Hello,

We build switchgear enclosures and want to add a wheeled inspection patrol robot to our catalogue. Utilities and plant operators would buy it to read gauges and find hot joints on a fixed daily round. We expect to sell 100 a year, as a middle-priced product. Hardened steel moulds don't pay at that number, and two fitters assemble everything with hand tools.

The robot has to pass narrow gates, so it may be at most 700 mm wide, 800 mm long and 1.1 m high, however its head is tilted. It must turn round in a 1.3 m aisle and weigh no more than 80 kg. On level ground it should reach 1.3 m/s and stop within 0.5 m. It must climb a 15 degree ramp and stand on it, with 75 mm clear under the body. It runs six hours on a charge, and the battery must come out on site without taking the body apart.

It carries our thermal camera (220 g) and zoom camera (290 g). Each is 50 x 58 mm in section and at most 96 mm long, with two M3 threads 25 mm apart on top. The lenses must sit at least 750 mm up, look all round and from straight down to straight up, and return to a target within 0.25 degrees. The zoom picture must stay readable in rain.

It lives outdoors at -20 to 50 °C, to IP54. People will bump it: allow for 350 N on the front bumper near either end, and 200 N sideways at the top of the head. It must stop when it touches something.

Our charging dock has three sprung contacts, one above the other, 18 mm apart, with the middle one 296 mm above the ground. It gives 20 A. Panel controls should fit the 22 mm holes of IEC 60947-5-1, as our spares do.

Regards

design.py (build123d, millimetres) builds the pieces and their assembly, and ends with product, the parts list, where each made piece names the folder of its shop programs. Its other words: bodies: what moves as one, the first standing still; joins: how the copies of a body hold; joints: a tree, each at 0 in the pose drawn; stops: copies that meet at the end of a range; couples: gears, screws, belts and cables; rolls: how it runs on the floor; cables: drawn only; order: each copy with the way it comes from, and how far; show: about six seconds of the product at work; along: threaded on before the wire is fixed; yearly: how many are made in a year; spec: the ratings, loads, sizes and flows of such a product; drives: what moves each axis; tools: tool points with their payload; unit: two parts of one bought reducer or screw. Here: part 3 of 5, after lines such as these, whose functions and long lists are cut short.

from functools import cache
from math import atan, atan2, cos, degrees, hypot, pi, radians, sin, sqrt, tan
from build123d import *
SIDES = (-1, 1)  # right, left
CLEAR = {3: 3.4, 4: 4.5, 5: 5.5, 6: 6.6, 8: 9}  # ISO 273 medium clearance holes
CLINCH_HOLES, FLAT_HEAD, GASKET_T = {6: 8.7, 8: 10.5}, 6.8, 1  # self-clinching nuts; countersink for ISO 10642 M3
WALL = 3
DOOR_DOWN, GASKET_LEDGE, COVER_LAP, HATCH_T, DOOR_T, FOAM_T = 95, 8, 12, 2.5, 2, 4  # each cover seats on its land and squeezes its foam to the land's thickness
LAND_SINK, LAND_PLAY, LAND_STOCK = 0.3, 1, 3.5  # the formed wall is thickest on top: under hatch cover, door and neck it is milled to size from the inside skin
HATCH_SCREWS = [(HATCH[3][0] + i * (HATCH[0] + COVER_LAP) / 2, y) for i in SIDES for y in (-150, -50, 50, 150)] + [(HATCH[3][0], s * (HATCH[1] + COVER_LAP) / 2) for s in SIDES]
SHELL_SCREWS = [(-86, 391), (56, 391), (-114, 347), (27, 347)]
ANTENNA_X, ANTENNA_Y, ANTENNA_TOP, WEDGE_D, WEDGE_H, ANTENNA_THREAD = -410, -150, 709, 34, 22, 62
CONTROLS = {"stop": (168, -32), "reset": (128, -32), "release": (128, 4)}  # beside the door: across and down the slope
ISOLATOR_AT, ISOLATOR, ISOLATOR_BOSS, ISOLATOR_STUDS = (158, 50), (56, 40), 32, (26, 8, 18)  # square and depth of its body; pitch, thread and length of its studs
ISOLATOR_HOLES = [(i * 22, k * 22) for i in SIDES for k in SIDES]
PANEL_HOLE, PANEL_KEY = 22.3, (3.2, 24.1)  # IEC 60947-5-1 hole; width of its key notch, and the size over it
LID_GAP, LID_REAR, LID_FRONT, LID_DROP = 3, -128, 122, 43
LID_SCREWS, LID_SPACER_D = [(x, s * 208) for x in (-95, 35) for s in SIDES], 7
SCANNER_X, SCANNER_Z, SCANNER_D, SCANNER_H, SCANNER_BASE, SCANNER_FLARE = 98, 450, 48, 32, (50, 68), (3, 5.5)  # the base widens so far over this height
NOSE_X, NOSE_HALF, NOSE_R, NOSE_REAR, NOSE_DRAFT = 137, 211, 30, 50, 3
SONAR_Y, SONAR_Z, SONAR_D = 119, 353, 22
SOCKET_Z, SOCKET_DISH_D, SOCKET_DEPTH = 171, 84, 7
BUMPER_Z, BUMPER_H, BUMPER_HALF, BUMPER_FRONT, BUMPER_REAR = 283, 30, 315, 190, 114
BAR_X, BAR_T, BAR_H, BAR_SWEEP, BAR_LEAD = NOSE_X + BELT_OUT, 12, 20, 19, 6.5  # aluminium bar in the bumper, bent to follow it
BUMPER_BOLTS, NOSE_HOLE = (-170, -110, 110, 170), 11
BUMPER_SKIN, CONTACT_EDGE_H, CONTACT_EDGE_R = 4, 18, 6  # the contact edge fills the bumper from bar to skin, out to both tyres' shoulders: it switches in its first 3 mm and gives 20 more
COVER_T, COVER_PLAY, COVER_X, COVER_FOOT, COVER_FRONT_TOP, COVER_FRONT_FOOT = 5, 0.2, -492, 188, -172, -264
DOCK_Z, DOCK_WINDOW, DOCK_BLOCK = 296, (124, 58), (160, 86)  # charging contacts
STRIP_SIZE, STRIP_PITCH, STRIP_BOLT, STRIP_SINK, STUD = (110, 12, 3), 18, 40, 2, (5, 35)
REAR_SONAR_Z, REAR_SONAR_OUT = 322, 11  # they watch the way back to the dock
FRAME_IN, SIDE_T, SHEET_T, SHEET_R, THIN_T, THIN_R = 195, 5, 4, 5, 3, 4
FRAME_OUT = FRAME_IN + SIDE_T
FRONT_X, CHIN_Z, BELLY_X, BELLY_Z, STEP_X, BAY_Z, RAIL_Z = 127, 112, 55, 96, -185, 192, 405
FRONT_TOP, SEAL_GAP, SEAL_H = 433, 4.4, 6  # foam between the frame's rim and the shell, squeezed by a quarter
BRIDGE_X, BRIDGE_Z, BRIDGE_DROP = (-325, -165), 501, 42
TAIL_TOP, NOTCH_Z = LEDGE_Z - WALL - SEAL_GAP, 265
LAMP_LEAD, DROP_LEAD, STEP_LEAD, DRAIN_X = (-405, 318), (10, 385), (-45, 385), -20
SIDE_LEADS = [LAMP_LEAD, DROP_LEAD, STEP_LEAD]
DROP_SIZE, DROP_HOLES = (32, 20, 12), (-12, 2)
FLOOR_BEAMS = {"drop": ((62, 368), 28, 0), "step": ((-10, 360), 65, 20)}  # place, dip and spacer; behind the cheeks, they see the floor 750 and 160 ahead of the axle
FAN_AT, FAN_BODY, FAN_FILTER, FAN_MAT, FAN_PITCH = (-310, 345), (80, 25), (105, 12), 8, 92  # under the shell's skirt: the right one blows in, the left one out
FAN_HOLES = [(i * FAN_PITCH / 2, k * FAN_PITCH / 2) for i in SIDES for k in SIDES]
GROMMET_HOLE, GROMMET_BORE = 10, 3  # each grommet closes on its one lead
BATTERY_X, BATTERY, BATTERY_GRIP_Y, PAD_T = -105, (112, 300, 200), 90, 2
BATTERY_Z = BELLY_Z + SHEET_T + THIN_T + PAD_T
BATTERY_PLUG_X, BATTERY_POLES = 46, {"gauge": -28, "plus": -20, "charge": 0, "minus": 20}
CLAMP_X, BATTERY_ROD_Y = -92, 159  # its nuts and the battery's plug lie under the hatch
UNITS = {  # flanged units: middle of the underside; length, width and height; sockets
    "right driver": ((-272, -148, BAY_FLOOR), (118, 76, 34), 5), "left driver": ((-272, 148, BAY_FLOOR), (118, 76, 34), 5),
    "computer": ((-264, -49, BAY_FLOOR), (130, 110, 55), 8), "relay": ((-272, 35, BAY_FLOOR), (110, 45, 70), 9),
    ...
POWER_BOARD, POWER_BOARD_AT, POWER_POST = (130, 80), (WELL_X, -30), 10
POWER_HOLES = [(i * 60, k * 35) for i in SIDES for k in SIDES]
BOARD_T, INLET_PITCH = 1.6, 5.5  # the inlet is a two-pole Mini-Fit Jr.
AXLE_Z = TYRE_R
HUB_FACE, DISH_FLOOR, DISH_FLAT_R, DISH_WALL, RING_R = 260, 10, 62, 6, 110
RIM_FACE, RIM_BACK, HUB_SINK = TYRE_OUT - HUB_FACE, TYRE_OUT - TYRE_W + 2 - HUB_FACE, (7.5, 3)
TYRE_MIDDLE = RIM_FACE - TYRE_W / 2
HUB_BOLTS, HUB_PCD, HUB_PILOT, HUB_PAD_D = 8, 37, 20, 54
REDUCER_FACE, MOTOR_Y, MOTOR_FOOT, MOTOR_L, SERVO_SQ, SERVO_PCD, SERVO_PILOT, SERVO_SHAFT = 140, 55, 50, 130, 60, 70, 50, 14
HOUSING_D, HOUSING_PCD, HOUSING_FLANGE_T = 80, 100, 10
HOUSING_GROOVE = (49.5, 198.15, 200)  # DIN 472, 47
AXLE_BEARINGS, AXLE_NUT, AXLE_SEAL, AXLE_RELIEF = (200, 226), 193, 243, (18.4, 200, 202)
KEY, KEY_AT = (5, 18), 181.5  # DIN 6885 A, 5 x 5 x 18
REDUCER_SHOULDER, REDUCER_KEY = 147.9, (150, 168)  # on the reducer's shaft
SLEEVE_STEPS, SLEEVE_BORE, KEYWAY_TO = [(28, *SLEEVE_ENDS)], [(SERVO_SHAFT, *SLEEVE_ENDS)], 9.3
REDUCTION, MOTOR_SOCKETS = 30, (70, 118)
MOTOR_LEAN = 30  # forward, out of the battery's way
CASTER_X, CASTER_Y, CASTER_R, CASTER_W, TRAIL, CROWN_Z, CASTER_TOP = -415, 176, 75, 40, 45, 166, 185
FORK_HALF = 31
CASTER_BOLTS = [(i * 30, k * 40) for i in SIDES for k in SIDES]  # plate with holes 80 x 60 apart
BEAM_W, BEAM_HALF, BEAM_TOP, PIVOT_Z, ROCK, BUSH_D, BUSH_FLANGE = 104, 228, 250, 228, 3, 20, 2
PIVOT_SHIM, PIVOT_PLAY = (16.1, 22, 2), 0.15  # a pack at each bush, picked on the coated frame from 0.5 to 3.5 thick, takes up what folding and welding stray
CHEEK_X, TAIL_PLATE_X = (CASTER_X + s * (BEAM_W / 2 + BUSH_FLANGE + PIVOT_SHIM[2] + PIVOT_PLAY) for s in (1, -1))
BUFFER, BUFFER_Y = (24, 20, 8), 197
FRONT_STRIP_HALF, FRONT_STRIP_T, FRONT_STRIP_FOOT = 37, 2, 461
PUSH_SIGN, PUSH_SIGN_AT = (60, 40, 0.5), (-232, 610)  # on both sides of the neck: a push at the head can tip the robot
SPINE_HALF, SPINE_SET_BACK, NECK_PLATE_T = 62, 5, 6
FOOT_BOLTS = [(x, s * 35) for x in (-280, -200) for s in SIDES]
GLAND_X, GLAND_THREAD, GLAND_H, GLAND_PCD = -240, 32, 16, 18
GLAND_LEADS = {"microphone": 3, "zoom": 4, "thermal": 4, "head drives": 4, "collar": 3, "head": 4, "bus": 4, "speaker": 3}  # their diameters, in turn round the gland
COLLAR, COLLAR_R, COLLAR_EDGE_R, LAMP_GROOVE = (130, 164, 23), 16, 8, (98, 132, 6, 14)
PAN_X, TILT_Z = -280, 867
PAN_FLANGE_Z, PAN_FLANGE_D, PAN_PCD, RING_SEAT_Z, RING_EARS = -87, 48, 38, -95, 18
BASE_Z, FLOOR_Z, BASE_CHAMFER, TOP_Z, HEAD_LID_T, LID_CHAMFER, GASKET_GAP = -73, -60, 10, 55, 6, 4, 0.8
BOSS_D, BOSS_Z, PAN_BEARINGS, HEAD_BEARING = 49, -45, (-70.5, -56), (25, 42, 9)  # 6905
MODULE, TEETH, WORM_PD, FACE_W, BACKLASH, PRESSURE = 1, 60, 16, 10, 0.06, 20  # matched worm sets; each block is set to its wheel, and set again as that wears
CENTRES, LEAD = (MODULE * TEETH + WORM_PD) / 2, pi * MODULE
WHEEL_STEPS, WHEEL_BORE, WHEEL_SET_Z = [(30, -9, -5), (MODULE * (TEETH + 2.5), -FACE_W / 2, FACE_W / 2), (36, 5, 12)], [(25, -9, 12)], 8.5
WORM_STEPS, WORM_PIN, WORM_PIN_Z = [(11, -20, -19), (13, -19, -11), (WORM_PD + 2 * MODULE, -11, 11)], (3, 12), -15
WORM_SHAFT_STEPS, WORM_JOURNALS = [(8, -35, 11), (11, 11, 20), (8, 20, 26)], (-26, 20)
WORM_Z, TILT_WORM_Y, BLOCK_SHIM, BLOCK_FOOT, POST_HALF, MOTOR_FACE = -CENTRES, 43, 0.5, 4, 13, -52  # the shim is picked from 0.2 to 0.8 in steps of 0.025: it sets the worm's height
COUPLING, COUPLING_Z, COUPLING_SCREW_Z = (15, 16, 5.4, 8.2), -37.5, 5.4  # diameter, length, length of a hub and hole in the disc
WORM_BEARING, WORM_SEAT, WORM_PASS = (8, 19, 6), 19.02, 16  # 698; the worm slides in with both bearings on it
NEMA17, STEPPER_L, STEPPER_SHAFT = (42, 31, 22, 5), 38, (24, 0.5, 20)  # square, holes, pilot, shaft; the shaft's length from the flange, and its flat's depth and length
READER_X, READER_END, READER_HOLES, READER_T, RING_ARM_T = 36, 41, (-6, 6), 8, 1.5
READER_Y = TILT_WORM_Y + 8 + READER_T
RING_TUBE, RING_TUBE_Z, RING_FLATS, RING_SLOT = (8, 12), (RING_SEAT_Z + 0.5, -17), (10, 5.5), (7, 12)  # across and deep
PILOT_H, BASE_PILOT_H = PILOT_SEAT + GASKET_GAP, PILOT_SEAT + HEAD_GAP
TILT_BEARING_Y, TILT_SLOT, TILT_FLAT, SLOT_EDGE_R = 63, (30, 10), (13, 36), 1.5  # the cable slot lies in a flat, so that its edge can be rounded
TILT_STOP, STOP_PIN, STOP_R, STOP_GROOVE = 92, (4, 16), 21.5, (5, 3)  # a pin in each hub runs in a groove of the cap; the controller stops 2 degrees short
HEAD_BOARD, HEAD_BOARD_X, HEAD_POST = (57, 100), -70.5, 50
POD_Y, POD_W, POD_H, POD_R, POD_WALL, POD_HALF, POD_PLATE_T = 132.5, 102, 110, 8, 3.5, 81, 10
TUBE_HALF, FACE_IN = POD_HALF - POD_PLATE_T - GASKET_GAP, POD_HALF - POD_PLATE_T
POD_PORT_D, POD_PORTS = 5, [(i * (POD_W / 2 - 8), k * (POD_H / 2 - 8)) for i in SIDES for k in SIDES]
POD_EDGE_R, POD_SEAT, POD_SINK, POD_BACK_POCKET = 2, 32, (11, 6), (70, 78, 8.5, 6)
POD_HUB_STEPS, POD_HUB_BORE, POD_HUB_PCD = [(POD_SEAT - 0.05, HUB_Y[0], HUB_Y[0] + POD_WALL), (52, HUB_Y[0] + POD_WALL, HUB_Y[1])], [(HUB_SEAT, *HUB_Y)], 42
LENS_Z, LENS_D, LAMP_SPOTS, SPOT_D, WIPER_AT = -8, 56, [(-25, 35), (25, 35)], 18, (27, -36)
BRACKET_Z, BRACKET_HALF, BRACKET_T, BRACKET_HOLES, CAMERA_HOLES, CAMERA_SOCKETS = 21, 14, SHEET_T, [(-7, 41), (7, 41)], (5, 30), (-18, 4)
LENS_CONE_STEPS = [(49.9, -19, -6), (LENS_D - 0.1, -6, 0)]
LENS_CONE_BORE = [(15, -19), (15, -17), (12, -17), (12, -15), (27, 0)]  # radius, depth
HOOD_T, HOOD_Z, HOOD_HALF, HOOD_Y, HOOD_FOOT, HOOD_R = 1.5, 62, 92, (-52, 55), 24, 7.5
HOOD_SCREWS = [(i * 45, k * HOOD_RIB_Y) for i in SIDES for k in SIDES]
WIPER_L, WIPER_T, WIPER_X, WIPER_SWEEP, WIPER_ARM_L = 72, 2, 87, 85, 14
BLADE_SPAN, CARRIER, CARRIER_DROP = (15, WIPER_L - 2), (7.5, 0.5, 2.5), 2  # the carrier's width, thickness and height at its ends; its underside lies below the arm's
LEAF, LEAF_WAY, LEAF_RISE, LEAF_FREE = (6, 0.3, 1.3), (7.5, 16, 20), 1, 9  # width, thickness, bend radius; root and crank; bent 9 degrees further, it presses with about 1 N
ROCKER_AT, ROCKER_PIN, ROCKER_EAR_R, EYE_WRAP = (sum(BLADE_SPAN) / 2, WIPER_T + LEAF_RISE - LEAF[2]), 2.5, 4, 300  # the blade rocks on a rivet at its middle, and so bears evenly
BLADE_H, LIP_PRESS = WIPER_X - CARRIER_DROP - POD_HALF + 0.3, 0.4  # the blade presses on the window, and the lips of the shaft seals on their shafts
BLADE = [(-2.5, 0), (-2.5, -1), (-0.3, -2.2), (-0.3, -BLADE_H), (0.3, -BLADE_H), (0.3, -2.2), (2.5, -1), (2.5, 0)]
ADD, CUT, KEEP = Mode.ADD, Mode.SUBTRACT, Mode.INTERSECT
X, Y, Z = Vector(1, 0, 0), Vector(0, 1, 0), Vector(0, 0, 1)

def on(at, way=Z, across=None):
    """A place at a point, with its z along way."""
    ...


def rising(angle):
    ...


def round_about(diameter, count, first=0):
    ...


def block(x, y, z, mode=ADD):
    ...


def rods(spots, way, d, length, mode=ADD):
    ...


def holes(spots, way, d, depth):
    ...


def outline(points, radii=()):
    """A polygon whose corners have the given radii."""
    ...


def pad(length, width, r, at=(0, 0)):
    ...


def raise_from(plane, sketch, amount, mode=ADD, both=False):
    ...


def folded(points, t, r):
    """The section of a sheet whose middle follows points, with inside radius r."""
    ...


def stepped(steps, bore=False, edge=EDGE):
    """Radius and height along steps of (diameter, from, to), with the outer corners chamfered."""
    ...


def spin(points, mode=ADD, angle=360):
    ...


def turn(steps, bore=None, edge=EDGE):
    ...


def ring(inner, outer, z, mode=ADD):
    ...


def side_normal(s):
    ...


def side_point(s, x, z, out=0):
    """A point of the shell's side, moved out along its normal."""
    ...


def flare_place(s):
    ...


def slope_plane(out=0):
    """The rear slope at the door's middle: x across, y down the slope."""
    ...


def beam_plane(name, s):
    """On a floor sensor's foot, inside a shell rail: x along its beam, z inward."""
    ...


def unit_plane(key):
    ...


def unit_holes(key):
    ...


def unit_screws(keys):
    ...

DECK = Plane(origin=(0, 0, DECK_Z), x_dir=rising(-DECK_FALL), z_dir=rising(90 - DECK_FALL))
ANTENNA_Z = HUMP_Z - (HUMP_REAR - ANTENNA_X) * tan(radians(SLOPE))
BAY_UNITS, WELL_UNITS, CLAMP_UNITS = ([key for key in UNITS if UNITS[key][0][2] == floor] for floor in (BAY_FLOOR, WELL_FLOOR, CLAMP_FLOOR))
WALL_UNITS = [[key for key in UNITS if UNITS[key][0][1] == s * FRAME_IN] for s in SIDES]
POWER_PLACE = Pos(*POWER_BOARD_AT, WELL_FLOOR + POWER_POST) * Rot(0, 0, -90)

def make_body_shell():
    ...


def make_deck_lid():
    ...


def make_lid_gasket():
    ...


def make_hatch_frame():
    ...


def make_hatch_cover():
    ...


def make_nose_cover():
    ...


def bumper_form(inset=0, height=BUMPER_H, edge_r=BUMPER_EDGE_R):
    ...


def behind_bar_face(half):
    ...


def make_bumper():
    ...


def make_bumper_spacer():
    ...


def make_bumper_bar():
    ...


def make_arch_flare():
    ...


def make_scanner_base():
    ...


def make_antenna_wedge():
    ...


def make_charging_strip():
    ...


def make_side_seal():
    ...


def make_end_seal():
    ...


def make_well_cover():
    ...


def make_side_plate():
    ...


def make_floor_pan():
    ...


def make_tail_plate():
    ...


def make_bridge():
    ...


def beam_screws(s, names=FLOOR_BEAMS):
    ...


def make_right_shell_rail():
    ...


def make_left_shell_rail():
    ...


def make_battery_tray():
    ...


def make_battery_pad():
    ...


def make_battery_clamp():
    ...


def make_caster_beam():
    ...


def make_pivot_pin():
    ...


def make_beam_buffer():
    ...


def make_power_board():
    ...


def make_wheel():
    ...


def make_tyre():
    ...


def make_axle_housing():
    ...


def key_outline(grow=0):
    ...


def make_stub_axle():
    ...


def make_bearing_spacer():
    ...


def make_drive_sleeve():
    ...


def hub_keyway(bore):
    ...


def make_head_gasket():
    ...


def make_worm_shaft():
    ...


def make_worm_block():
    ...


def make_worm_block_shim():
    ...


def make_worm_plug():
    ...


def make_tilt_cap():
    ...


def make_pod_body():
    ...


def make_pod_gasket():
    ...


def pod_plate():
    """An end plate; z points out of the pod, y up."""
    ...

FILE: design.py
def make_pod_back():
    with BuildPart() as back:
        add(pod_plate())
        holes([(x, y, POD_PLATE_T) for x, y in POD_PORTS], -Z, CLEAR[4], POD_PLATE_T + PILOT_H)
        holes([(x, y, POD_PLATE_T) for x, y in POD_PORTS], -Z, *POD_SINK)
        raise_from(Plane.XY, pad(*POD_BACK_POCKET[:3]), POD_BACK_POCKET[3], CUT)
    return back.part


def make_pod_hub():
    with BuildPart() as hub:
        turn(POD_HUB_STEPS, POD_HUB_BORE)
        holes([(x, y, POD_HUB_STEPS[1][1]) for x, y in round_about(POD_HUB_PCD, 4, 45)], Z, 3, 10)
        hub_keyway(POD_HUB_BORE)
        holes([(STOP_R, 0, POD_HUB_STEPS[1][1])], Z, STOP_PIN[0], 10)
    return hub.part


def make_lens_cone():
    with BuildPart() as cone:
        spin(stepped(LENS_CONE_STEPS) + LENS_CONE_BORE[::-1])
    return cone.part


def make_camera_bracket():
    h = BRACKET_T / 2
    with BuildPart() as bracket:
        raise_from(Plane.XZ, folded([(CAMERA_HOLES[0] - 10, BRACKET_Z + h), (FACE_IN - h, BRACKET_Z + h), (FACE_IN - h, 48)], BRACKET_T, SHEET_R), BRACKET_HALF, both=True)
        holes([(FACE_IN, y, z) for y, z in BRACKET_HOLES], -X, CLEAR[3], BRACKET_T)
        holes([(x, 0, BRACKET_Z) for x in CAMERA_HOLES], Z, CLEAR[3], BRACKET_T)
    return bracket.part


def make_sun_hood():
    h = HOOD_T / 2
    with BuildPart() as hood:
        raise_from(Plane.YZ, folded([(HOOD_Y[0], HOOD_Z - h), (HOOD_Y[1] - h, HOOD_Z - h), (HOOD_Y[1] - h, HOOD_FOOT)], HOOD_T, HOOD_R), HOOD_HALF, both=True)
        fillet(hood.edges().filter_by(Axis.Y).group_by(Axis.Z)[0], 12)
        fillet(hood.edges().filter_by(Axis.Z).group_by(Axis.Y)[0], 5)
        holes([(x, y, HOOD_Z) for x, y in HOOD_SCREWS], -Z, CLEAR[4], HOOD_T)
    return hood.part


def make_wiper_arm():
    with BuildPart() as arm:
        with BuildSketch():
            Circle(6)
            add(outline([(3.5, WIPER_ARM_L), (-3.5, WIPER_ARM_L), (-4, 0), (4, 0)], [1, 1]))
        extrude(amount=WIPER_T)
        with BuildSketch():
            Circle(2.1)
            Rectangle(3.1, 5, mode=KEEP)
        extrude(amount=WIPER_T, mode=CUT)
    return arm.part


def make_wiper_spring():
    (width, t, r), (root, knee, heel) = LEAF, LEAF_WAY
    low, high = WIPER_T + t / 2, WIPER_T + LEAF_RISE + t / 2
    with BuildSketch() as section:
        with BuildLine():
            FilletPolyline((root, low), (knee, low), (heel, high), (ROCKER_AT[0], high), radius=r + t / 2)
            CenterArc(ROCKER_AT, r + t / 2, 90, -EYE_WRAP)
        trace(line_width=t)
    with BuildPart() as leaf:  # spot-welded to the arm; its eye lies round the carrier's rivet
        raise_from(Plane.YZ, section.sketch, width / 2, both=True)
    return leaf.part


def make_blade_carrier():
    (width, t, end), (y, z) = CARRIER, (ROCKER_AT[0], ROCKER_AT[1] + CARRIER_DROP)
    half, top = (width - t) / 2, z + ROCKER_EAR_R
    with BuildPart() as carrier:  # a channel whose sides rise to two ears
        raise_from(Plane.XZ.offset(-BLADE_SPAN[1]), folded([(-half, top + 1), (-half, t / 2), (half, t / 2), (half, top + 1)], t, t), BLADE_SPAN[1] - BLADE_SPAN[0])
        side = [(y - ROCKER_EAR_R, top), (y + ROCKER_EAR_R, top), (BLADE_SPAN[1], end), (BLADE_SPAN[1], 0), (BLADE_SPAN[0], 0), (BLADE_SPAN[0], end)]
        raise_from(Plane.YZ, outline(side[::-1], [0, 0, 0, 0, ROCKER_EAR_R, ROCKER_EAR_R]), width, KEEP, both=True)
        holes([(-width, y, z)], X, ROCKER_PIN + 0.1, 2 * width)
    return carrier.part


def make_wiper_blade():
    with BuildPart() as blade:
        raise_from(Plane.XZ.offset(-BLADE_SPAN[1]), outline(BLADE), BLADE_SPAN[1] - BLADE_SPAN[0])
    return blade.part


# ------------------------------------------------------------------ standard parts
def hexagon(af, z, mode=ADD):
    with BuildSketch() as sketch:
        RegularPolygon(af / 2, 6, major_radius=False)
    raise_from(Plane.XY.offset(z[0]), sketch.sketch, z[1] - z[0], mode)


def shank(d, length):
    return [(0, -length), (0.38 * d, -length), (d / 2, -length + 0.12 * d)]


@cache
def cap_screw(d, length):
    head, key = {3: (5.5, 2.5), 4: (7, 3), 5: (8.5, 4), 6: (10, 5), 8: (13, 6)}[d]  # ISO 4762
    with BuildPart() as screw:
        spin([*shank(d, length), (d / 2, 0), (head / 2, 0), (head / 2, 0.9 * d), (0.45 * head, d), (0, d)])
        hexagon(key, (0.45 * d, d), CUT)
    return screw.part


@cache
def button_screw(d, length):
    head, high, key = {4: (7.6, 2.2, 2.5), 5: (9.5, 2.75, 3)}[d]  # ISO 7380
    with BuildPart() as screw:
        spin([*shank(d, length), (d / 2, 0), (head / 2, 0), (head / 2, 0.15 * high), (0.45 * head, 0.4 * high), (0.22 * head, high), (0, high)])
        hexagon(key, (0.4 * high, high), CUT)
    return screw.part


@cache
def flat_screw(length):
    with BuildPart() as screw:  # ISO 10642 M3
        spin([*shank(3, length), (1.5, -1.86), (3.36, 0), (0, 0)])
        hexagon(2, (-1.3, 0), CUT)
    return screw.part


@cache
def set_screw(d, length):
    with BuildPart() as screw:  # ISO 4026
        spin([*shank(d, length), (d / 2, 0), (0, 0)])
        hexagon(d / 2, (-0.45 * d, 0), CUT)
    return screw.part


@cache
def nut(d, af, high, collar=0):
    with BuildPart() as part:
        hexagon(af, (0, high))
        spin([(d / 2, 0), (af / 2, 0), (0.6 * af, 0.06 * af), (0.6 * af, high - 0.06 * af), (af / 2, high), (d / 2, high)], KEEP)
        if collar:
            ring(d, 0.9 * af, (high, high + collar))
    return part.part


@cache
def sleeve(inner, outer, low, high):
    with BuildPart() as part:
        if inner:
            ring(inner, outer, (low, high))
        else:
            rods([(0, 0, low)], Z, outer, high - low)
    return part.part


@cache
def flanged(bore, shank_d, shank_l, flange_d, flange_t):
    """A self-clinching nut or a flanged bush: the flange stands on z = 0."""
    with BuildPart() as part:
        ring(bore, shank_d, (-shank_l, 0))
        ring(bore, flange_d, (0, flange_t))
    return part.part


@cache
def grommet(sheet, hole=GROMMET_HOLE):
    with BuildPart() as part:  # flange, waist and barb
        turn([(hole + 4, -2, 0), (hole, 0, sheet), (hole + 1.5, sheet, sheet + 2)], [(GROMMET_BORE, -2, sheet + 2)], 0.3)
    return part.part


@cache
def lip_seal(shaft, outside, width):
    with BuildPart() as seal:
        spin([(shaft / 2 - LIP_PRESS / 2, width / 2), (shaft / 2 + 1, 0), (outside / 2, 0), (outside / 2, width), (shaft / 2 + 1, width)])
    return seal.part


def bearing(bore, outside, width):
    middle = bore + 0.32 * (outside - bore)
    return sleeve(bore, middle, 0, width), sleeve(middle + 0.6, outside, 0, width)


@cache
def circlip(inner, outer, t):
    with BuildPart() as clip:
        ring(inner, outer, (0, t))
        block((0, outer), (-2, 2), (0, t), CUT)
    return clip.part


@cache
def dowel(d, length):
    with BuildPart() as pin:  # ISO 2338
        turn([(d, 0, length)], edge=d / 10)
    return pin.part


def rivet(d, grip):
    head, high = 1.75 * d, 0.6 * d
    dome = [(head / 2, 0), (0.45 * head, 0.45 * high), (0.27 * head, 0.85 * high), (0, high)]
    with BuildPart() as part:  # as set
        spin([*[(r, -grip - z) for r, z in dome[::-1]], (d / 2, -grip), (d / 2, 0), *dome])
    return part.part


@cache
def standoff(length):
    with BuildPart() as post:
        hexagon(5.5, (0, length))
        rods([(0, 0, 0)], -Z, 3, 5)
        holes([(0, 0, length)], -Z, 3, min(8, length - 1))
    return post.part


@cache
def make_axle_nut():
    with BuildPart() as lock:
        ring(20, 32, (0, 5))
        ring(20, 27, (5, 7))
        with PolarLocations(16, 4):
            Box(4, 4, 10, mode=CUT)
    return lock.part


@cache
def make_axle_key():
    with BuildPart() as key:
        raise_from(Plane(origin=(SERVO_SHAFT / 2 - 3, 0, KEY_AT), x_dir=Y, z_dir=X), key_outline(), KEY[0])
    return key.part


# ------------------------------------------------------------------ bought units
@cache
def make_reducer_case():
    half = SERVO_SQ / 2
    with BuildPart() as case:
        raise_from(Plane.XY.offset(REDUCER_FACE), pad(SERVO_SQ, SERVO_SQ, 4), -8)
        rods([(0, 0, MOTOR_Y)], Z, SERVO_SQ - 1, REDUCER_FACE - MOTOR_Y)
        rods([(0, 0, REDUCER_FACE)], Z, SERVO_PILOT - 0.05, 3)
        raise_from(Plane.XY.offset(MOTOR_Y), pad(SERVO_SQ, SERVO_SQ, 8), half, both=True)
        rods([(0, 0, MOTOR_Y)], Y, SERVO_SQ - 6, MOTOR_FOOT)
        raise_from(Plane(origin=(0, MOTOR_FOOT, MOTOR_Y), x_dir=X, z_dir=Y), pad(SERVO_SQ, SERVO_SQ, 4), -12)
        holes([(0, 0, MOTOR_Y)], Z, SERVO_SHAFT + 0.1, 120)
        holes([(0, 0, MOTOR_Y + 3.9)], Z, 28.2, 12.2)
        holes([(0, 3.9, MOTOR_Y)], Y, 20.1, 60)
        holes([(0, MOTOR_FOOT - 24.1, MOTOR_Y)], Y, 26.2, 8.2)
        holes([(0, MOTOR_FOOT, MOTOR_Y)], -Y, SERVO_PILOT, 3.5)
        holes([(x, y, REDUCER_FACE) for x, y in round_about(SERVO_PCD, 4, 45)], -Z, 5, 8)
        holes([(x, MOTOR_FOOT, MOTOR_Y + z) for x, z in round_about(SERVO_PCD, 4, 45)], -Y, 4, 10)
    return case.part


@cache
def make_reducer_output():
    with BuildPart() as shaft:
        turn([(28, MOTOR_Y + 10.2, MOTOR_Y + 16), (SERVO_SHAFT, MOTOR_Y + 16, REDUCER_FACE + 3.1), (20, REDUCER_FACE + 3.1, REDUCER_SHOULDER), (SERVO_SHAFT, REDUCER_SHOULDER, REDUCER_FACE + 30)])
        spin([(0, MOTOR_Y + 4.2), (4, MOTOR_Y + 4.2), (10, MOTOR_Y + 10.2), (0, MOTOR_Y + 10.2)])  # pitch cone of the bevel stage
        block((0, SERVO_SHAFT / 2 + 2), (-KEY[0] / 2, KEY[0] / 2), REDUCER_KEY)
    return shaft.part

@cache
def make_reducer_input():
    with BuildPart() as shaft:
        turn([(20, 10.2 - MOTOR_FOOT, -24), (26, -24, -16), (20, -16, -4)])
        spin([(0, 4.2 - MOTOR_FOOT), (4, 4.2 - MOTOR_FOOT), (9.5, 9.7 - MOTOR_FOOT), (9.5, 10.2 - MOTOR_FOOT), (0, 10.2 - MOTOR_FOOT)])
        holes([(0, 0, 0)], -Z, SERVO_SHAFT, 30)
        block((0, KEYWAY_TO), (-KEY[0] / 2, KEY[0] / 2), (-30, 0), CUT)
    return shaft.part


@cache
def make_drive_motor():
    with BuildPart() as motor:  # stator, brake and encoder in one case
        raise_from(Plane.XY, pad(SERVO_SQ, SERVO_SQ, 4), MOTOR_L - 22)
        rods([(0, 0, 0)], Z, SERVO_SQ - 4, MOTOR_L)
        rods([(0, 0, 0)], -Z, SERVO_PILOT - 0.05, 3)
        for x, y in round_about(SERVO_PCD, 4, 45):
            raise_from(Plane.XY.offset(8), pad(20, 20, 5, (x * 1.2, y * 1.2)), MOTOR_L, CUT)
        holes([(x, y, 0) for x, y in round_about(SERVO_PCD, 4, 45)], Z, CLEAR[4], 8)
        for z in MOTOR_SOCKETS:
            block((20, 40), (-9, 9), (z - 7, z + 7))
        holes([(0, 0, -3)], Z, SERVO_SHAFT + 0.1, 110)
        holes([(0, 0, 13.5)], Z, 31, 51)
    return motor.part


@cache
def make_drive_rotor():
    with BuildPart() as rotor:
        turn([(SERVO_SHAFT, -28, 14), (30, 14, 64), (SERVO_SHAFT, 64, 106.8)])
        block((0, SERVO_SHAFT / 2 + 2), (-KEY[0] / 2, KEY[0] / 2), (-26, -8))
    return rotor.part


@cache
def make_caster_plate():
    with BuildPart() as plate:
        raise_from(Plane.XY.offset(CASTER_TOP), pad(84, 102, 10), -5)
        turn([(24, CROWN_Z - 8, CROWN_Z - 4.1), (16, CROWN_Z - 4.1, CROWN_Z + 4.1), (50, CROWN_Z + 4.1, CASTER_TOP - 1)])
        holes([(x, y, CASTER_TOP) for x, y in CASTER_BOLTS], -Z, CLEAR[8], 5)
    return plate.part


@cache
def make_caster_fork():
    plan = lambda inset: outline([(34 - inset, inset - FORK_HALF), (34 - inset, FORK_HALF - inset), (-70, FORK_HALF - inset), (-70, inset - FORK_HALF)], [30 - inset] * 2)
    with BuildPart() as fork:
        raise_from(Plane.XY.offset(CROWN_Z), plan(0), CASTER_R - CROWN_Z - 15)
        raise_from(Plane.XY.offset(CROWN_Z - 4), plan(4), -CROWN_Z, CUT)
        side = outline([(-TRAIL + 12, CASTER_R - 14), (-TRAIL + 28, CROWN_Z - 32), (36, CROWN_Z - 18), (36, CROWN_Z + 1), (-TRAIL + 3, CROWN_Z + 1), (-TRAIL - 17, CASTER_R - 14)], [11, 35, 0, 0, 0, 11])
        raise_from(Plane.XZ, side, 40, KEEP, both=True)
        rib = outline([(-TRAIL - 5, CASTER_R + 14), (-TRAIL + 11, CASTER_R + 14), (-TRAIL + 24, CROWN_Z - 2), (-TRAIL + 10, CROWN_Z - 2)])
        for s in SIDES:
            raise_from(Plane.XZ.offset(s * FORK_HALF), rib, s * 1.5)
        rods([(0, 0, CROWN_Z)], Z, 44, 4)
        holes([(0, 0, CROWN_Z - 5)], Z, 16.1, 10)
        holes([(-TRAIL, -40, CASTER_R)], Y, 10.2, 80)
    return fork.part


@cache
def make_caster_bolt():
    with BuildPart() as bolt:  # ISO 4017 M10 x 75
        spin([*shank(10, 75), (5, 0), (0, 0)])
        hexagon(16, (0, 6.4))
    return bolt.part


@cache
def make_caster_centre():
    half = [(5.05, 26.8), (13, 26.8), (15, 9), (47, 6), (49, 12), (55, 12), (57, 19), (CASTER_R - 11, 19)]
    with BuildPart() as centre:
        spin(half + [(r, -z) for r, z in half[::-1]])
    return centre.part


@cache
def make_caster_tyre():
    half = CASTER_W / 2
    with BuildPart() as tyre:
        revolve(Plane.XZ * outline([(CASTER_R, -half), (CASTER_R, half), (CASTER_R - 11, half), (CASTER_R - 11, -half)], [9, 9]), Axis.Z)
    return tyre.part


def make_battery():
    top = BATTERY[2]
    with BuildPart() as pack:
        raise_from(Plane.XY, pad(*BATTERY[:2], 8), top)
        for s in SIDES:  # sunk grips
            raise_from(Plane.XY.offset(top), pad(70, 100, 8, (0, s * BATTERY_GRIP_Y)), -40, CUT)
            block((-9, 9), (s * BATTERY_GRIP_Y - 50, s * BATTERY_GRIP_Y + 50), (top - 10, top))
        raise_from(Plane.XY.offset(top), pad(14, 64, 3, (BATTERY_PLUG_X, 0)), 8)
    return pack.part


def unit_sockets(key):
    """Sockets on top of a flanged unit, in a row along its length."""
    _, size, count = UNITS[key]
    return [size[0] * ((k + 0.5) / count - 0.5) for k in range(count)]


def make_unit(key, fins=False):
    length, width, height = UNITS[key][1]
    with BuildPart() as unit:
        raise_from(Plane.XY, pad(length, width, 3), height)
        raise_from(Plane.XY, pad(length + 24, width, 3), 2)
        holes(unit_holes(key), Z, CLEAR[4], 2)
        for k in range(14, int(width / 2) - 3, 7) if fins else ():
            for s in SIDES:
                block((-length / 2, length / 2), (s * k - 2, s * k + 2), (height - 6, height), CUT)
        for x in unit_sockets(key):
            block((x - 5.5, x + 5.5), (-7, 7), (height, height + 5))
    return unit.part


@cache
def make_filter_fan():
    (side, depth), (frame, t) = FAN_BODY, FAN_FILTER
    with BuildPart() as fan:
        raise_from(Plane.XY, pad(frame, frame, 5), t)
        raise_from(Plane.XY, pad(side, side, 5), -depth)
        holes([(0, 0, 3 - depth)], Z, side - 4, depth - 3)
        for k in range(-4, 5):
            raise_from(Plane.XY.offset(t), pad(side, 5, 1, (0, 9 * k)), FAN_MAT - t, CUT)
        for d in range(30, side - 10, 12):
            ring(d, d + 8, (-depth, 3 - depth), CUT)
        block((-side / 2, side / 2), (-2, 2), (-depth, 3 - depth))
        holes([(x, y, 0) for x, y in FAN_HOLES], Z, 4, 7)
    return fan.part


@cache
def make_drop_sensor():
    length, width, t = DROP_SIZE
    with BuildPart() as sensor:
        raise_from(Plane.XY, pad(length, width, 2), t)
        holes([(length / 2, 4 * s, t / 2) for s in SIDES], -X, 6, 1)
        holes([(x, 0, 0) for x in DROP_HOLES], Z, 3, 7)
    return sensor.part


def gland_holes():
    return dict(zip(GLAND_LEADS, round_about(GLAND_PCD, len(GLAND_LEADS), 180 / len(GLAND_LEADS))))


def make_neck_gland():
    with BuildPart() as gland:  # it splits, so that leads with plugs can be laid in
        turn([(GLAND_THREAD, -NECK_PLATE_T - 6, GLAND_H)], edge=1)
        hexagon(GLAND_THREAD + 4, (0, 6))
        for name, (x, y) in gland_holes().items():
            holes([(x, y, GLAND_H)], -Z, GLAND_LEADS[name], 40)
    return gland.part


@cache
def make_sonar():
    with BuildPart() as sensor:
        turn([(18, -28, 0), (SONAR_D - 0.8, 0, NOSE_X - FRONT_X)])
    return sensor.part


def make_charging_socket():
    with BuildPart() as socket:
        turn([(30, -30, 0), (66, 0, 5)], edge=1.5)
        ring(42, 47, (3, 5), CUT)
        holes([(k * 13, 0, 5) for k in (-1, 0, 1)], -Z, 6, 10)
    return socket.part


def panel_device(front, edge=1):
    """A one-piece 22 mm control; its lug stands in the key notch."""
    turn([(20, -40, -14), (22, -14, 0), *front], edge=edge)
    block((-1.5, 1.5), (0, PANEL_HOLE / 2 - PANEL_KEY[1] + 0.3), (-2.5, 0))


def make_stop_button():
    with BuildPart() as button:
        panel_device([(30, 0, 8), (18, 8, 15), (40, 15, 26)], 1.5)
    return button.part


def make_isolator():
    (side, depth), (pitch, stud, stud_l) = ISOLATOR, ISOLATOR_STUDS
    with BuildPart() as switch:  # fitted from behind the plate, on a gasket of its own
        raise_from(Plane.XY, pad(side, side, 6), -depth)
        turn([(ISOLATOR_BOSS, 0, SHEET_T + 8)], edge=1)
        raise_from(Plane.XY.offset(SHEET_T + 7), pad(ISOLATOR_BOSS - 4, 9, 4), 15)
        rods([(s * pitch / 2, 0, -depth) for s in SIDES], -Z, stud, stud_l)
        block((-1, 1), (-side / 4, side / 4), (-depth - stud_l, -depth))  # parts the lugs
        holes([(x, y, 0) for x, y in ISOLATOR_HOLES], -Z, 4, 8)
    return switch.part


def make_reset_button():
    with BuildPart() as button:
        panel_device([(30, 0, 7), (21, 7, 10)])
    return button.part


def make_release_switch():
    with BuildPart() as switch:
        panel_device([(30, 0, 10)])
        block((-4, 4), (-1, 1), (2, 10), CUT)
    return switch.part


def make_antenna():
    top = ANTENNA_TOP - ANTENNA_Z - WEDGE_H
    with BuildPart() as antenna:
        turn([(16, -ANTENNA_THREAD, 0), (20, 0, top - 22), (25, top - 22, top)], edge=1)
    return antenna.part


def make_scanner():
    with BuildPart() as scanner:
        spin([(0, 0), (SCANNER_D / 2 + 1, 0), (SCANNER_D / 2, SCANNER_H - 1), (SCANNER_D / 2 - 1, SCANNER_H), (0, SCANNER_H)])
        holes([(0, s * 15, 0) for s in SIDES], Z, 3, 6)
    return scanner.part


@cache
def make_push_sign():
    with BuildPart() as sign:
        raise_from(Plane.XY, pad(*PUSH_SIGN[:2], 3), PUSH_SIGN[2])
    return sign.part


def make_neck_unit(d, thread):
    """Speaker or microphone: its rim lies on the neck's strip."""
    rim = SPINE_SET_BACK + FRONT_STRIP_T
    with BuildPart() as unit:
        turn([(thread - 4, -24, -14), (thread, -14, rim), (d, rim, rim + 1.5)])
    return unit.part


def make_contact_strip():
    with BuildPart() as strip:
        add(bumper_form(BUMPER_SKIN, CONTACT_EDGE_H, CONTACT_EDGE_R))
        raise_from(Plane.XY, behind_bar_face(BUMPER_HALF), BAR_H, CUT, both=True)
    return strip.part


@cache
def make_tail_lamp():
    with BuildPart() as lamp:
        raise_from(Plane.XY, pad(60, 12, 2), 5)
    return lamp.part


def make_collar_lamp():
    length, width, gap, depth = LAMP_GROOVE
    with BuildPart() as lamp:
        raise_from(Plane.XY, pad(length - 2 * gap + 3, width - 2 * gap + 3, 15.5 - gap), 10)
        raise_from(Plane.XY, pad(length - 2 * gap - 1, width - 2 * gap - 1, 13.5 - gap), 10, CUT)
        block((-length, 0), (-3, 3), (0, 10), CUT)
    return lamp.part


def thread_half(r, backlash=0):
    """Half the width of the worm's thread at a radius."""
    return (LEAD / 2 - backlash) / 2 - (r - WORM_PD / 2) * tan(radians(PRESSURE))


def make_worm():
    radii = (WORM_PD / 2 - 1.25 * MODULE, WORM_PD / 2 + 1.2 * MODULE)
    (root, narrow), (tip, wide) = ((r, LEAD / 2 - thread_half(r, BACKLASH)) for r in radii)
    with BuildPart() as one_turn:
        section = Plane.XZ * outline([(root, -narrow), (tip, -wide), (tip, wide), (root, narrow)])
        sweep(section, Wire([Edge.make_helix(LEAD, LEAD, WORM_PD / 2)]), is_frenet=True)
    with BuildPart() as worm:  # single start, right hand
        turn(WORM_STEPS, [(WORM_BEARING[0], WORM_STEPS[0][1], WORM_STEPS[-1][2])], 0.3)
        for k in range(-4, 4):
            add(Pos(0, 0, k * LEAD) * one_turn.part, mode=CUT)
        holes([(-WORM_PD / 2, 0, WORM_PIN_Z)], X, WORM_PIN[0], WORM_PD)
    return worm.part


def tooth_space(z):
    """The gap that the worm's thread generates in the wheel, on +x, at a height off the wheel's middle."""
    pitch_r, root = MODULE * TEETH / 2, sqrt((WORM_PD / 2 + 1.25 * MODULE) ** 2 - z ** 2)

    def flank(side, reach):
        r = hypot(reach, z)
        along = side * thread_half(r) + LEAD * atan2(z, reach) / (2 * pi)
        slope = -side * tan(radians(PRESSURE)) * reach / r - LEAD * z / (2 * pi * r ** 2)
        contact = (WORM_PD / 2 - reach) / slope  # here the flank's normal meets the pitch point
        return Vector(CENTRES - reach, contact, z).rotate(Axis.Z, degrees((along - contact) / pitch_r))

    mouth = WORM_PD / 2 - 1.5 * MODULE
    left, right = ([flank(side, reach) for reach in (root, (root + mouth) / 2, mouth)] for side in SIDES)
    left[0], right[0] = (Vector(CENTRES - root, at.Y, z) for at in (left[0], right[0]))
    return Face(Wire([Edge.make_three_point_arc(*left), Edge.make_line(left[-1], right[-1]), Edge.make_three_point_arc(*right[::-1]), Edge.make_line(right[0], left[0])]))


def make_worm_wheel():
    with BuildPart() as space:
        loft([tooth_space(k * (FACE_W / 2 + 0.2) / 2) for k in range(-2, 3)])
    with BuildPart() as wheel:  # throated and greased: it bears on the worm along lines
        turn(WHEEL_STEPS, WHEEL_BORE)
        Torus(CENTRES, WORM_PD / 2 - MODULE, mode=CUT)
        with PolarLocations(0, TEETH, 180 / TEETH):
            add(space.part, mode=CUT)
        hub_keyway(WHEEL_BORE)
        holes([(0, 0, WHEEL_SET_Z)], X, 4, 20)  # its set screw bears on the key
    return wheel.part


@cache
def make_stepper():
    side, pitch, pilot, shaft = NEMA17
    with BuildPart() as motor:
        block((-side / 2, side / 2), (-side / 2, side / 2), (-STEPPER_L, 0))
        chamfer(motor.edges().filter_by(Axis.Z), 4)
        rods([(0, 0, 0)], Z, pilot - 0.05, 2)
        holes([(i * pitch / 2, k * pitch / 2, 0) for i in SIDES for k in SIDES], -Z, 3, 5)
        holes([(0, 0, 2)], -Z, shaft + 0.06, STEPPER_L)
        holes([(0, 0, -6.8)], -Z, 22.4, 18.4)
    return motor.part


@cache
def make_stepper_rotor():
    d, (end, flat, flat_l) = NEMA17[3], STEPPER_SHAFT
    with BuildPart() as rotor:
        turn([(d, 2.2 - STEPPER_L, -25), (22, -25, -7), (d, -7, end)], edge=0.3)
        block((d / 2 - flat, d), (-d, d), (end - flat_l, end), CUT)
    return rotor.part


@cache
def make_worm_coupling():
    d, length, hub, passage = COUPLING
    with BuildPart() as coupling:
        turn([(d, -length / 2, length / 2)], [(NEMA17[3], -length / 2, hub - length / 2), (passage, hub - length / 2, length / 2 - hub), (WORM_BEARING[0], length / 2 - hub, length / 2)], 0.3)
        holes([(0, 0, s * COUPLING_SCREW_Z) for s in SIDES], X, 3, d / 2)
    return coupling.part


@cache
def make_encoder_reader():
    with BuildPart() as reader:
        block((20, READER_END), (-10, 10), (0, READER_T))
        block((20, 25), (-4, 4), (-1, 0))  # rides 0.6 over the ring
        holes([(READER_X, y, 0) for y in READER_HOLES], Z, CLEAR[3], READER_T)
    return reader.part


def make_slip_ring_stator():
    with BuildPart() as stator:
        rods([(0, 0, 0)], -Z, 22, 34)
        raise_from(Plane.XY, outline([(RING_EARS + 14, 0), (0, 12.5), (-RING_EARS - 14, 0), (0, -12.5)], [4, 11] * 2), -2.5)
        holes([(s * RING_EARS, 0, 0) for s in SIDES], -Z, CLEAR[3], 2.5)
        holes([(0, 0, 0)], -Z, 8.1, 28)
        holes([(0, 0, -2.9)], -Z, 14.2, 22.2)
    return stator.part


def make_slip_ring_rotor():
    with BuildPart() as rotor:
        turn([(8, -27.9, -25), (14, -25, -3), (8, -3, 0), (RING_TUBE[0] - 0.1, 0, 9.5)], edge=0.3)
    return rotor.part


@cache
def make_vent():
    with BuildPart() as vent:
        hexagon(17, (0, 5))
        rods([(0, 0, 0)], -Z, 12, 6)
    return vent.part


def make_camera(rear, lens_d, lens_end):
    with BuildPart() as camera:
        raise_from(Plane.YZ.offset(rear), pad(50, 2 * (BRACKET_Z - LENS_Z), 4, (0, LENS_Z)), 40 - rear)
        rods([(40, 0, LENS_Z)], X, lens_d, lens_end - 40)
        holes([(x, 0, BRACKET_Z) for x in CAMERA_HOLES], -Z, 3, 5.5)
        for z in CAMERA_SOCKETS:  # keyed, for Ethernet and supply
            block((rear - 5, rear), (-6, 6), (z - 3, z + 3))
    return camera.part


@cache
def make_spot_lamp():
    with BuildPart() as lamp:
        turn([(13.8, -10, POD_PLATE_T - 3), (SPOT_D, POD_PLATE_T - 3, POD_PLATE_T)], edge=0.3)
    return lamp.part


def make_wiper_motor():
    with BuildPart() as motor:
        turn([(16, -30, 0), (10, 0, POD_PLATE_T)], edge=0.3)
        holes([(0, 0, POD_PLATE_T)], -Z, 4.16, 25)
        holes([(0, 0, -4.9)], -Z, 10.2, 6.2)
    return motor.part


def make_wiper_shaft():
    seat = WIPER_X - FACE_IN
    with BuildPart() as shaft:
        turn([(4.1, -14.9, -11), (10, -11, -5), (4.1, -5, seat + 1.8), (3, seat + 1.8, seat + 7)], edge=0.2)
        for s in SIDES:
            block((1.5 * s, 3 * s), (-3, 3), (seat, seat + 2), CUT)
    return shaft.part


# ------------------------------------------------------------------ places
DRIVE = [on((0, 0, AXLE_Z), Y * s, X * -s) for s in SIDES]
LEAN = Pos(0, 0, AXLE_Z) * Rot(0, MOTOR_LEAN, 0) * Pos(0, 0, -AXLE_Z)
HOUSING = [LEAN * d for d in DRIVE]
MOTOR = [LEAN * Pos(0, s * MOTOR_Y, AXLE_Z + MOTOR_FOOT) * Rot(0, 0, 90 * s) for s in SIDES]
MOTOR_WAY = rising(90 - MOTOR_LEAN)
FAN = [on((FAN_AT[0], s * FRAME_OUT, FAN_AT[1]), Y * s, X) for s in SIDES]
REAR_SONAR = [on((TAIL_PLATE_X - SIDE_T, s * SONAR_Y, REAR_SONAR_Z), -X) for s in SIDES]
GLAND = Pos(GLAND_X, 0, BRIDGE_Z + NECK_PLATE_T)
CASTER = [Pos(CASTER_X, s * CASTER_Y, 0) for s in SIDES]
CASTER_AXLE = [c * on((-TRAIL, 0, CASTER_R), Y * s, Z) for c, s in zip(CASTER, SIDES)]
PIVOT = Pos(CASTER_X, 0, PIVOT_Z)
DOCK = on((TAIL_PLATE_X - SIDE_T, 0, 0), -X, -Y) * Pos(0, DOCK_Z, 0)
DOCK_DEPTH = TAIL_PLATE_X - SIDE_T - COVER_X
DOCK_BOLTS = [(s * STRIP_BOLT, k * STRIP_PITCH) for k in (-1, 0, 1) for s in SIDES]
DOCK_LUGS = {"minus": (-STRIP_BOLT, -STRIP_PITCH), "pilot": (-STRIP_BOLT, 0), "plus": (STRIP_BOLT, STRIP_PITCH)}
STUD_WASHER, STUD_NUT = (5.3, 10, 0, 1), (5, 8, 4.7)  # ISO 7089 and ISO 4032, M5
HEAD = Pos(PAN_X, 0, TILT_Z)
TILT = [HEAD * on((0, 0, 0), Y * s, Z) for s in SIDES]
WORM_BLOCK = [HEAD * Pos(0, y, WORM_Z) for y in (-CENTRES, TILT_WORM_Y)]  # pan, tilt
WORM = [place * on((0, 0, 0), X, Z) for place in WORM_BLOCK]
WORM_TURNED = [WORM[0] * Rot(0, 0, -90), WORM[1]]  # a groove faces the wheel
WORM_WHEEL = [HEAD * Pos(0, 0, WORM_Z), TILT[1] * Pos(0, 0, TILT_WORM_Y)]
READER = [HEAD * Pos(0, 0, WORM_Z + 8), HEAD * on((0, READER_Y - READER_T, 0), Y, X)]
POD = [HEAD * Pos(0, s * POD_Y, 0) for s in SIDES]
POD_TURNED = [POD[0] * Rot(0, 0, 180), POD[1]]
FACE = [p * on((FACE_IN, 0, 0), X, Y) for p in POD]
BACK = [p * on((-FACE_IN, 0, 0), -X, Y) for p in POD]
WIPER = FACE[1] * Pos(*WIPER_AT, 0)
WIPER_SEAT = WIPER * Pos(0, 0, WIPER_X - FACE_IN)
ROCKER = WIPER_SEAT * Pos(0, *ROCKER_AT)
HEAD_BOARD_PLACE = HEAD * Pos(HEAD_BOARD_X, 0, FLOOR_Z + HEAD_POST)
PANEL = {name: slope_plane(-WALL).location * Pos(*at) for name, at in CONTROLS.items()}
ISOLATOR_PLACE = slope_plane(-WALL - SHEET_T).location * Pos(*ISOLATOR_AT)
DOWN = Rot(180, 0, 0)

if __name__ == "__main__":
    side_plate, flare, wedge, strip, buffer = make_side_plate(), make_arch_flare(), make_antenna_wedge(), make_charging_strip(), make_beam_buffer()
    wheel, tyre, housing, axle, spacer, drive_sleeve = make_wheel(), make_tyre(), make_axle_housing(), make_stub_axle(), make_bearing_spacer(), make_drive_sleeve()
    worm, worm_wheel, worm_block, plug, tilt_cap, head_gasket = make_worm(), make_worm_wheel(), make_worm_block(), make_worm_plug(), make_tilt_cap(), make_head_gasket()
    pod_body, pod_gasket, pod_back, pod_hub, bracket, hood = make_pod_body(), make_pod_gasket(), make_pod_back(), make_pod_hub(), make_camera_bracket(), make_sun_hood()
    side_seal, end_seal, bumper_spacer, guard, contactor = make_side_seal(), make_end_seal(), make_bumper_spacer(), make_unit("dock guard"), make_unit("first contactor")
    worm_shaft, block_shim = make_worm_shaft(), make_worm_block_shim()
    unit = {key: unit_plane(key).location for key in UNITS}
    axle_bearing, head_bearing, worm_bearing = bearing(20, 47, 14), bearing(*HEAD_BEARING), bearing(*WORM_BEARING)
    pan_bearings = [HEAD * Pos(0, 0, z) for z in PAN_BEARINGS]
    head_bearings = pan_bearings + [t * Pos(0, 0, TILT_BEARING_Y) for t in TILT]
    worm_bearings = [w * Pos(0, 0, z) for w in WORM for z in WORM_JOURNALS]
    assembly = Compound(children=[
        Location() * make_floor_pan(),  # Floor pan-1
        *[Plane.XZ.offset(y) * side_plate for y in (FRAME_IN, -FRAME_OUT)],  # Side plate
        Plane.YZ.offset(TAIL_PLATE_X - SIDE_T) * make_tail_plate(),  # Tail plate-1
        Pos(0, 0, NOTCH_Z) * make_well_cover(),  # Well cover-1
        *[Plane.XZ.offset(y) * side_seal for y in (FRAME_IN, -FRAME_OUT)],  # Side seal
        *[Pos(x, 0, z) * end_seal for x, z in ((FRONT_X - SHEET_T / 2, FRONT_TOP), (TAIL_PLATE_X - SIDE_T / 2, TAIL_TOP))],  # End seal
        Location() * make_bridge(),  # Bridge-1
        Location() * make_right_shell_rail(),  # Right shell rail-1
        Location() * make_left_shell_rail(),  # Left shell rail-1
        Pos(BATTERY_X, 0, BELLY_Z + SHEET_T) * make_battery_tray(),  # Battery tray-1
        *[h * Pos(x, y, FRAME_IN) * DOWN * flanged(6, CLINCH_HOLES[6], 0.9, 11, 4) for h in HOUSING for x, y in round_about(HOUSING_PCD, 4)],  # Housing nut
        *[Pos(x, y, BRIDGE_Z - SHEET_T) * DOWN * flanged(8, CLINCH_HOLES[8], 1.4, 12.7, 5.5) for x, y in FOOT_BOLTS],  # Neck foot nut
        on((FRONT_X, 0, BUMPER_Z), -X) * grommet(SHEET_T),  # Nose grommet-1
        *[on((x, s * FRAME_OUT, z), Y * -s) * grommet(SIDE_T) for s in SIDES for x, z in SIDE_LEADS],  # Side grommet
        Pos(DRAIN_X, 0, BELLY_Z) * DOWN * make_vent(),  # Drain-1

        PIVOT * make_caster_beam(),  # Caster beam-1
        *[PIVOT * on((s * BEAM_W / 2, 0, 0), X * s) * flanged(16, BUSH_D + 0.04, 8, 27, BUSH_FLANGE) for s in SIDES],  # Pivot bush
        *[PIVOT * on((s * (BEAM_W / 2 + BUSH_FLANGE + PIVOT_PLAY), 0, 0), X * s) * sleeve(*PIVOT_SHIM[:2], 0, PIVOT_SHIM[2]) for s in SIDES],  # Pivot shim
        on((CHEEK_X, 0, PIVOT_Z), -X, Y) * make_pivot_pin(),  # Pivot pin-1
        on((CHEEK_X + SHEET_T, 0, PIVOT_Z), X) * nut(10, 16, 8.4, 3),  # Pivot nut-1
        *[Pos(CASTER_X, s * BUFFER_Y, CASTER_TOP + SHEET_T) * buffer for s in SIDES],  # Beam buffer
        *[c * make_caster_plate() for c in CASTER],  # Caster plate
        *[c * make_caster_fork() for c in CASTER],  # Caster fork
        *[c * Pos(0, 0, FORK_HALF) * make_caster_bolt() for c in CASTER_AXLE],  # Caster axle
        *[c * Pos(0, 0, -FORK_HALF) * DOWN * nut(10, 16, 8.4, 3) for c in CASTER_AXLE],  # Caster axle nut
        *[c * make_caster_centre() for c in CASTER_AXLE],  # Caster wheel
        *[c * make_caster_tyre() for c in CASTER_AXLE],  # Caster tyre
        *[c * Pos(x, y, CASTER_TOP - 5) * DOWN * cap_screw(8, 20) for c in CASTER for x, y in CASTER_BOLTS],  # Caster screw
        *[c * Pos(x, y, CASTER_TOP + SHEET_T) * nut(8, 13, 6.8, 2.4) for c in CASTER for x, y in CASTER_BOLTS],  # Caster nut

        *[h * housing for h in HOUSING],  # Axle housing
        *[d * Pos(0, 0, z) * axle_bearing[0] for d in DRIVE for z in AXLE_BEARINGS],  # Axle bearing inner ring
        *[d * Pos(0, 0, z) * axle_bearing[1] for d in DRIVE for z in AXLE_BEARINGS],  # Axle bearing outer ring
        *[d * spacer for d in DRIVE],  # Bearing spacer
        *[d * Pos(0, 0, HOUSING_GROOVE[2] - 1.75) * circlip(41, HOUSING_GROOVE[0], 1.75) for d in DRIVE],  # Housing circlip
        *[d * Pos(0, 0, AXLE_SEAL) * lip_seal(28, 40, 7) for d in DRIVE],  # Axle seal
        *[d * axle for d in DRIVE],  # Stub axle
        *[d * Pos(0, 0, AXLE_NUT) * make_axle_nut() for d in DRIVE],  # Axle nut
        *[d * make_axle_key() for d in DRIVE],  # Axle key
        *[d * drive_sleeve for d in DRIVE],  # Drive sleeve
        *[h * Pos(x, y, FRAME_OUT + HOUSING_FLANGE_T) * cap_screw(6, 20) for h in HOUSING for x, y in round_about(HOUSING_PCD, 4)],  # Housing screw
        *[h * make_reducer_case() for h in HOUSING],  # Reducer case
        *[d * make_reducer_output() for d in DRIVE],  # Reducer output
        *[m * make_reducer_input() for m in MOTOR],  # Reducer input
        *[h * Pos(x, y, FRAME_OUT + HOUSING_FLANGE_T) * cap_screw(5, 80) for h in HOUSING for x, y in round_about(SERVO_PCD, 4, 45)],  # Reducer screw
        *[m * make_drive_motor() for m in MOTOR],  # Drive motor
        *[m * make_drive_rotor() for m in MOTOR],  # Drive motor rotor
        *[m * Pos(x, y, 8) * cap_screw(4, 16) for m in MOTOR for x, y in round_about(SERVO_PCD, 4, 45)],  # Motor screw
        *[d * Pos(0, 0, HUB_FACE) * wheel for d in DRIVE],  # Wheel
        *[d * Pos(0, 0, HUB_FACE + TYRE_MIDDLE) * tyre for d in DRIVE],  # Tyre
        *[d * Pos(x, y, HUB_FACE + DISH_FLOOR - HUB_SINK[1]) * cap_screw(4, 14) for d in DRIVE for x, y in round_about(HUB_PCD, HUB_BOLTS)],  # Wheel screw

        Pos(BATTERY_X, 0, BATTERY_Z - PAD_T) * make_battery_pad(),  # Battery pad-1
        Pos(BATTERY_X, 0, BATTERY_Z) * make_battery(),  # Battery-1
        Pos(CLAMP_X, 0, BATTERY_Z + BATTERY[2]) * make_battery_clamp(),  # Battery clamp-1
        *[Pos(CLAMP_X, s * BATTERY_ROD_Y, BELLY_Z + 226) * sleeve(0, 6, -235, 0) for s in SIDES],  # Battery rod
        *[on((CLAMP_X, s * BATTERY_ROD_Y, z), way) * nut(6, 10, 5.2, 1.8) for z, way in ((BELLY_Z + SHEET_T, Z), (BELLY_Z, -Z), (BATTERY_Z + BATTERY[2] + THIN_T, Z)) for s in SIDES],  # Battery nut
        *[unit[key] * make_unit(key, fins=True) for key in BAY_UNITS[:2]],  # Servo driver
        unit["computer"] * make_unit("computer", fins=True),  # Computer-1
        unit["relay"] * make_unit("relay"),  # Safety relay-1
        *[unit[key] * contactor for key in BAY_UNITS[-2:]],  # Drive contactor
        unit["precharge"] * make_unit("precharge"),  # Precharge resistor-1
        unit["buffer"] * make_unit("buffer"),  # Supply buffer-1
        unit["inertial"] * make_unit("inertial"),  # Inertial unit-1
        *[unit[key] * guard for key in CLAMP_UNITS],  # Charge guard
        *[Pos(at + Z * 2) * cap_screw(4, 6) for at in unit_screws(CLAMP_UNITS)],  # Guard screw
        unit["logic fuse"] * make_unit("logic fuse"),  # Logic fuse-1
        unit["fuse"] * make_unit("fuse"),  # Main fuse-1
        unit["return bar"] * make_unit("return bar"),  # Return bar-1
        *[Pos(at + Z * 2) * cap_screw(4, 6) for at in unit_screws(BAY_UNITS)],  # Bay screw
        *[Pos(at + Z * 2) * cap_screw(4, 6) for at in unit_screws(WELL_UNITS)],  # Well screw
        *[POWER_PLACE * Pos(x, y, -POWER_POST) * standoff(POWER_POST) for x, y in POWER_HOLES],  # Power board post
        POWER_PLACE * make_power_board(),  # Power board-1
        *[POWER_PLACE * Pos(x, y, BOARD_T) * cap_screw(3, 8) for x, y in POWER_HOLES],  # Power board screw
        unit["radio"] * make_unit("radio"),  # Radio bridge-1
        unit["converter"] * make_unit("converter", fins=True),  # Converter-1
        unit["hub"] * make_unit("hub"),  # Network hub-1
        unit["sensor box"] * make_unit("sensor box"),  # Sensor box-1
        *[on(at - Y * s * 2, Y * -s) * cap_screw(4, 6) for s, keys in zip(SIDES, WALL_UNITS) for at in unit_screws(keys)],  # Unit screw
        *[place * make_filter_fan() for place in FAN],  # Filter fan
        *[place * Pos(x, y, -SIDE_T) * DOWN * cap_screw(4, 10) for place in FAN for x, y in FAN_HOLES],  # Filter screw
        *[beam_plane("drop", s) * make_drop_sensor() for s in SIDES],  # Drop sensor

        *[on(at, side_normal(s)) * flat_screw(10) for s in SIDES for at in beam_screws(s, ["drop"])],  # Drop sensor screw
        *[beam_plane("step", s) * make_drop_sensor() for s in SIDES],  # Step sensor
        *[beam_plane("step", s).location * Pos(x, 0, 0) * sleeve(3.2, 8, -FLOOR_BEAMS["step"][2], 0) for s in SIDES for x in DROP_HOLES],  # Step sensor spacer
        *[on(at, side_normal(s)) * flat_screw(30) for s in SIDES for at in beam_screws(s, ["step"])],  # Step sensor screw

        Location() * make_nose_cover(),  # Nose cover-1
        *[on((0, y, BUMPER_Z), X) * bumper_spacer for y in BUMPER_BOLTS],  # Bumper spacer
        Pos(0, 0, BUMPER_Z) * make_bumper(),  # Bumper-1
        Pos(0, 0, BUMPER_Z) * make_bumper_bar(),  # Bumper bar-1
        on((BAR_X, 0, BUMPER_Z), X) * sleeve(4, BAR_LEAD - 0.1, 0, BAR_T),  # Bumper cable bush-1
        Pos(0, 0, BUMPER_Z) * make_contact_strip(),  # Bumper contact edge-1
        *[on((FRONT_X - SHEET_T, y, BUMPER_Z), -X) * cap_screw(6, 30) for y in BUMPER_BOLTS],  # Bumper screw
        *[place * make_sonar() for place in [on((FRONT_X, s * SONAR_Y, SONAR_Z), X) for s in SIDES] + [r * Pos(0, 0, REAR_SONAR_OUT) for r in REAR_SONAR]],  # Ultrasonic sensor
        *[r * sleeve(18.2, 24, 0, REAR_SONAR_OUT) for r in REAR_SONAR],  # Sensor spacer
        *[place * nut(18, 24, 4) for place in [on((FRONT_X - SHEET_T, s * SONAR_Y, SONAR_Z), -X) for s in SIDES] + [r * Pos(0, 0, -SIDE_T) * DOWN for r in REAR_SONAR]],  # Sensor nut
        on((NOSE_X - SOCKET_DEPTH, 0, SOCKET_Z), X, Y) * make_charging_socket(),  # Charging socket-1
        on((FRONT_X - SHEET_T, 0, SOCKET_Z), -X) * nut(30, 36, 5),  # Socket nut-1

        Location() * make_body_shell(),  # Body shell-1
        *[flare_place(s) * flare for s in SIDES],  # Arch flare
        *[on(side_point(s, x, z), side_normal(s)) * button_screw(5, 8) for s in SIDES for x, z in SHELL_SCREWS],  # Shell screw
        *[DECK * Pos(x, y, 0) * sleeve(3, 4, -WALL, 0) for x, y in LID_SCREWS],  # Lid insert
        DECK * Pos(0, 0, -WALL - SHEET_T) * make_hatch_frame(),  # Hatch frame-1
        DECK * Pos(0, 0, -WALL) * make_lid_gasket(),  # Lid gasket-1
        DECK * Pos(0, 0, -LAND_SINK) * make_hatch_cover(),  # Hatch cover-1
        *[DECK * Pos(x, y, HATCH_T - LAND_SINK) * flat_screw(10) for x, y in HATCH_SCREWS],  # Hatch screw
        *[DECK * Pos(x, y, 0) * sleeve(3.2, LID_SPACER_D, 0, LID_GAP) for x, y in LID_SCREWS],  # Lid spacer
        DECK * make_deck_lid(),  # Deck lid-1
        *[DECK * Pos(x, y, LID_GAP + WALL) * flat_screw(10) for x, y in LID_SCREWS],  # Lid screw
        Location() * make_scanner_base(),  # Scanner base-1
        Pos(SCANNER_X, 0, SCANNER_Z) * make_scanner(),  # Laser scanner-1
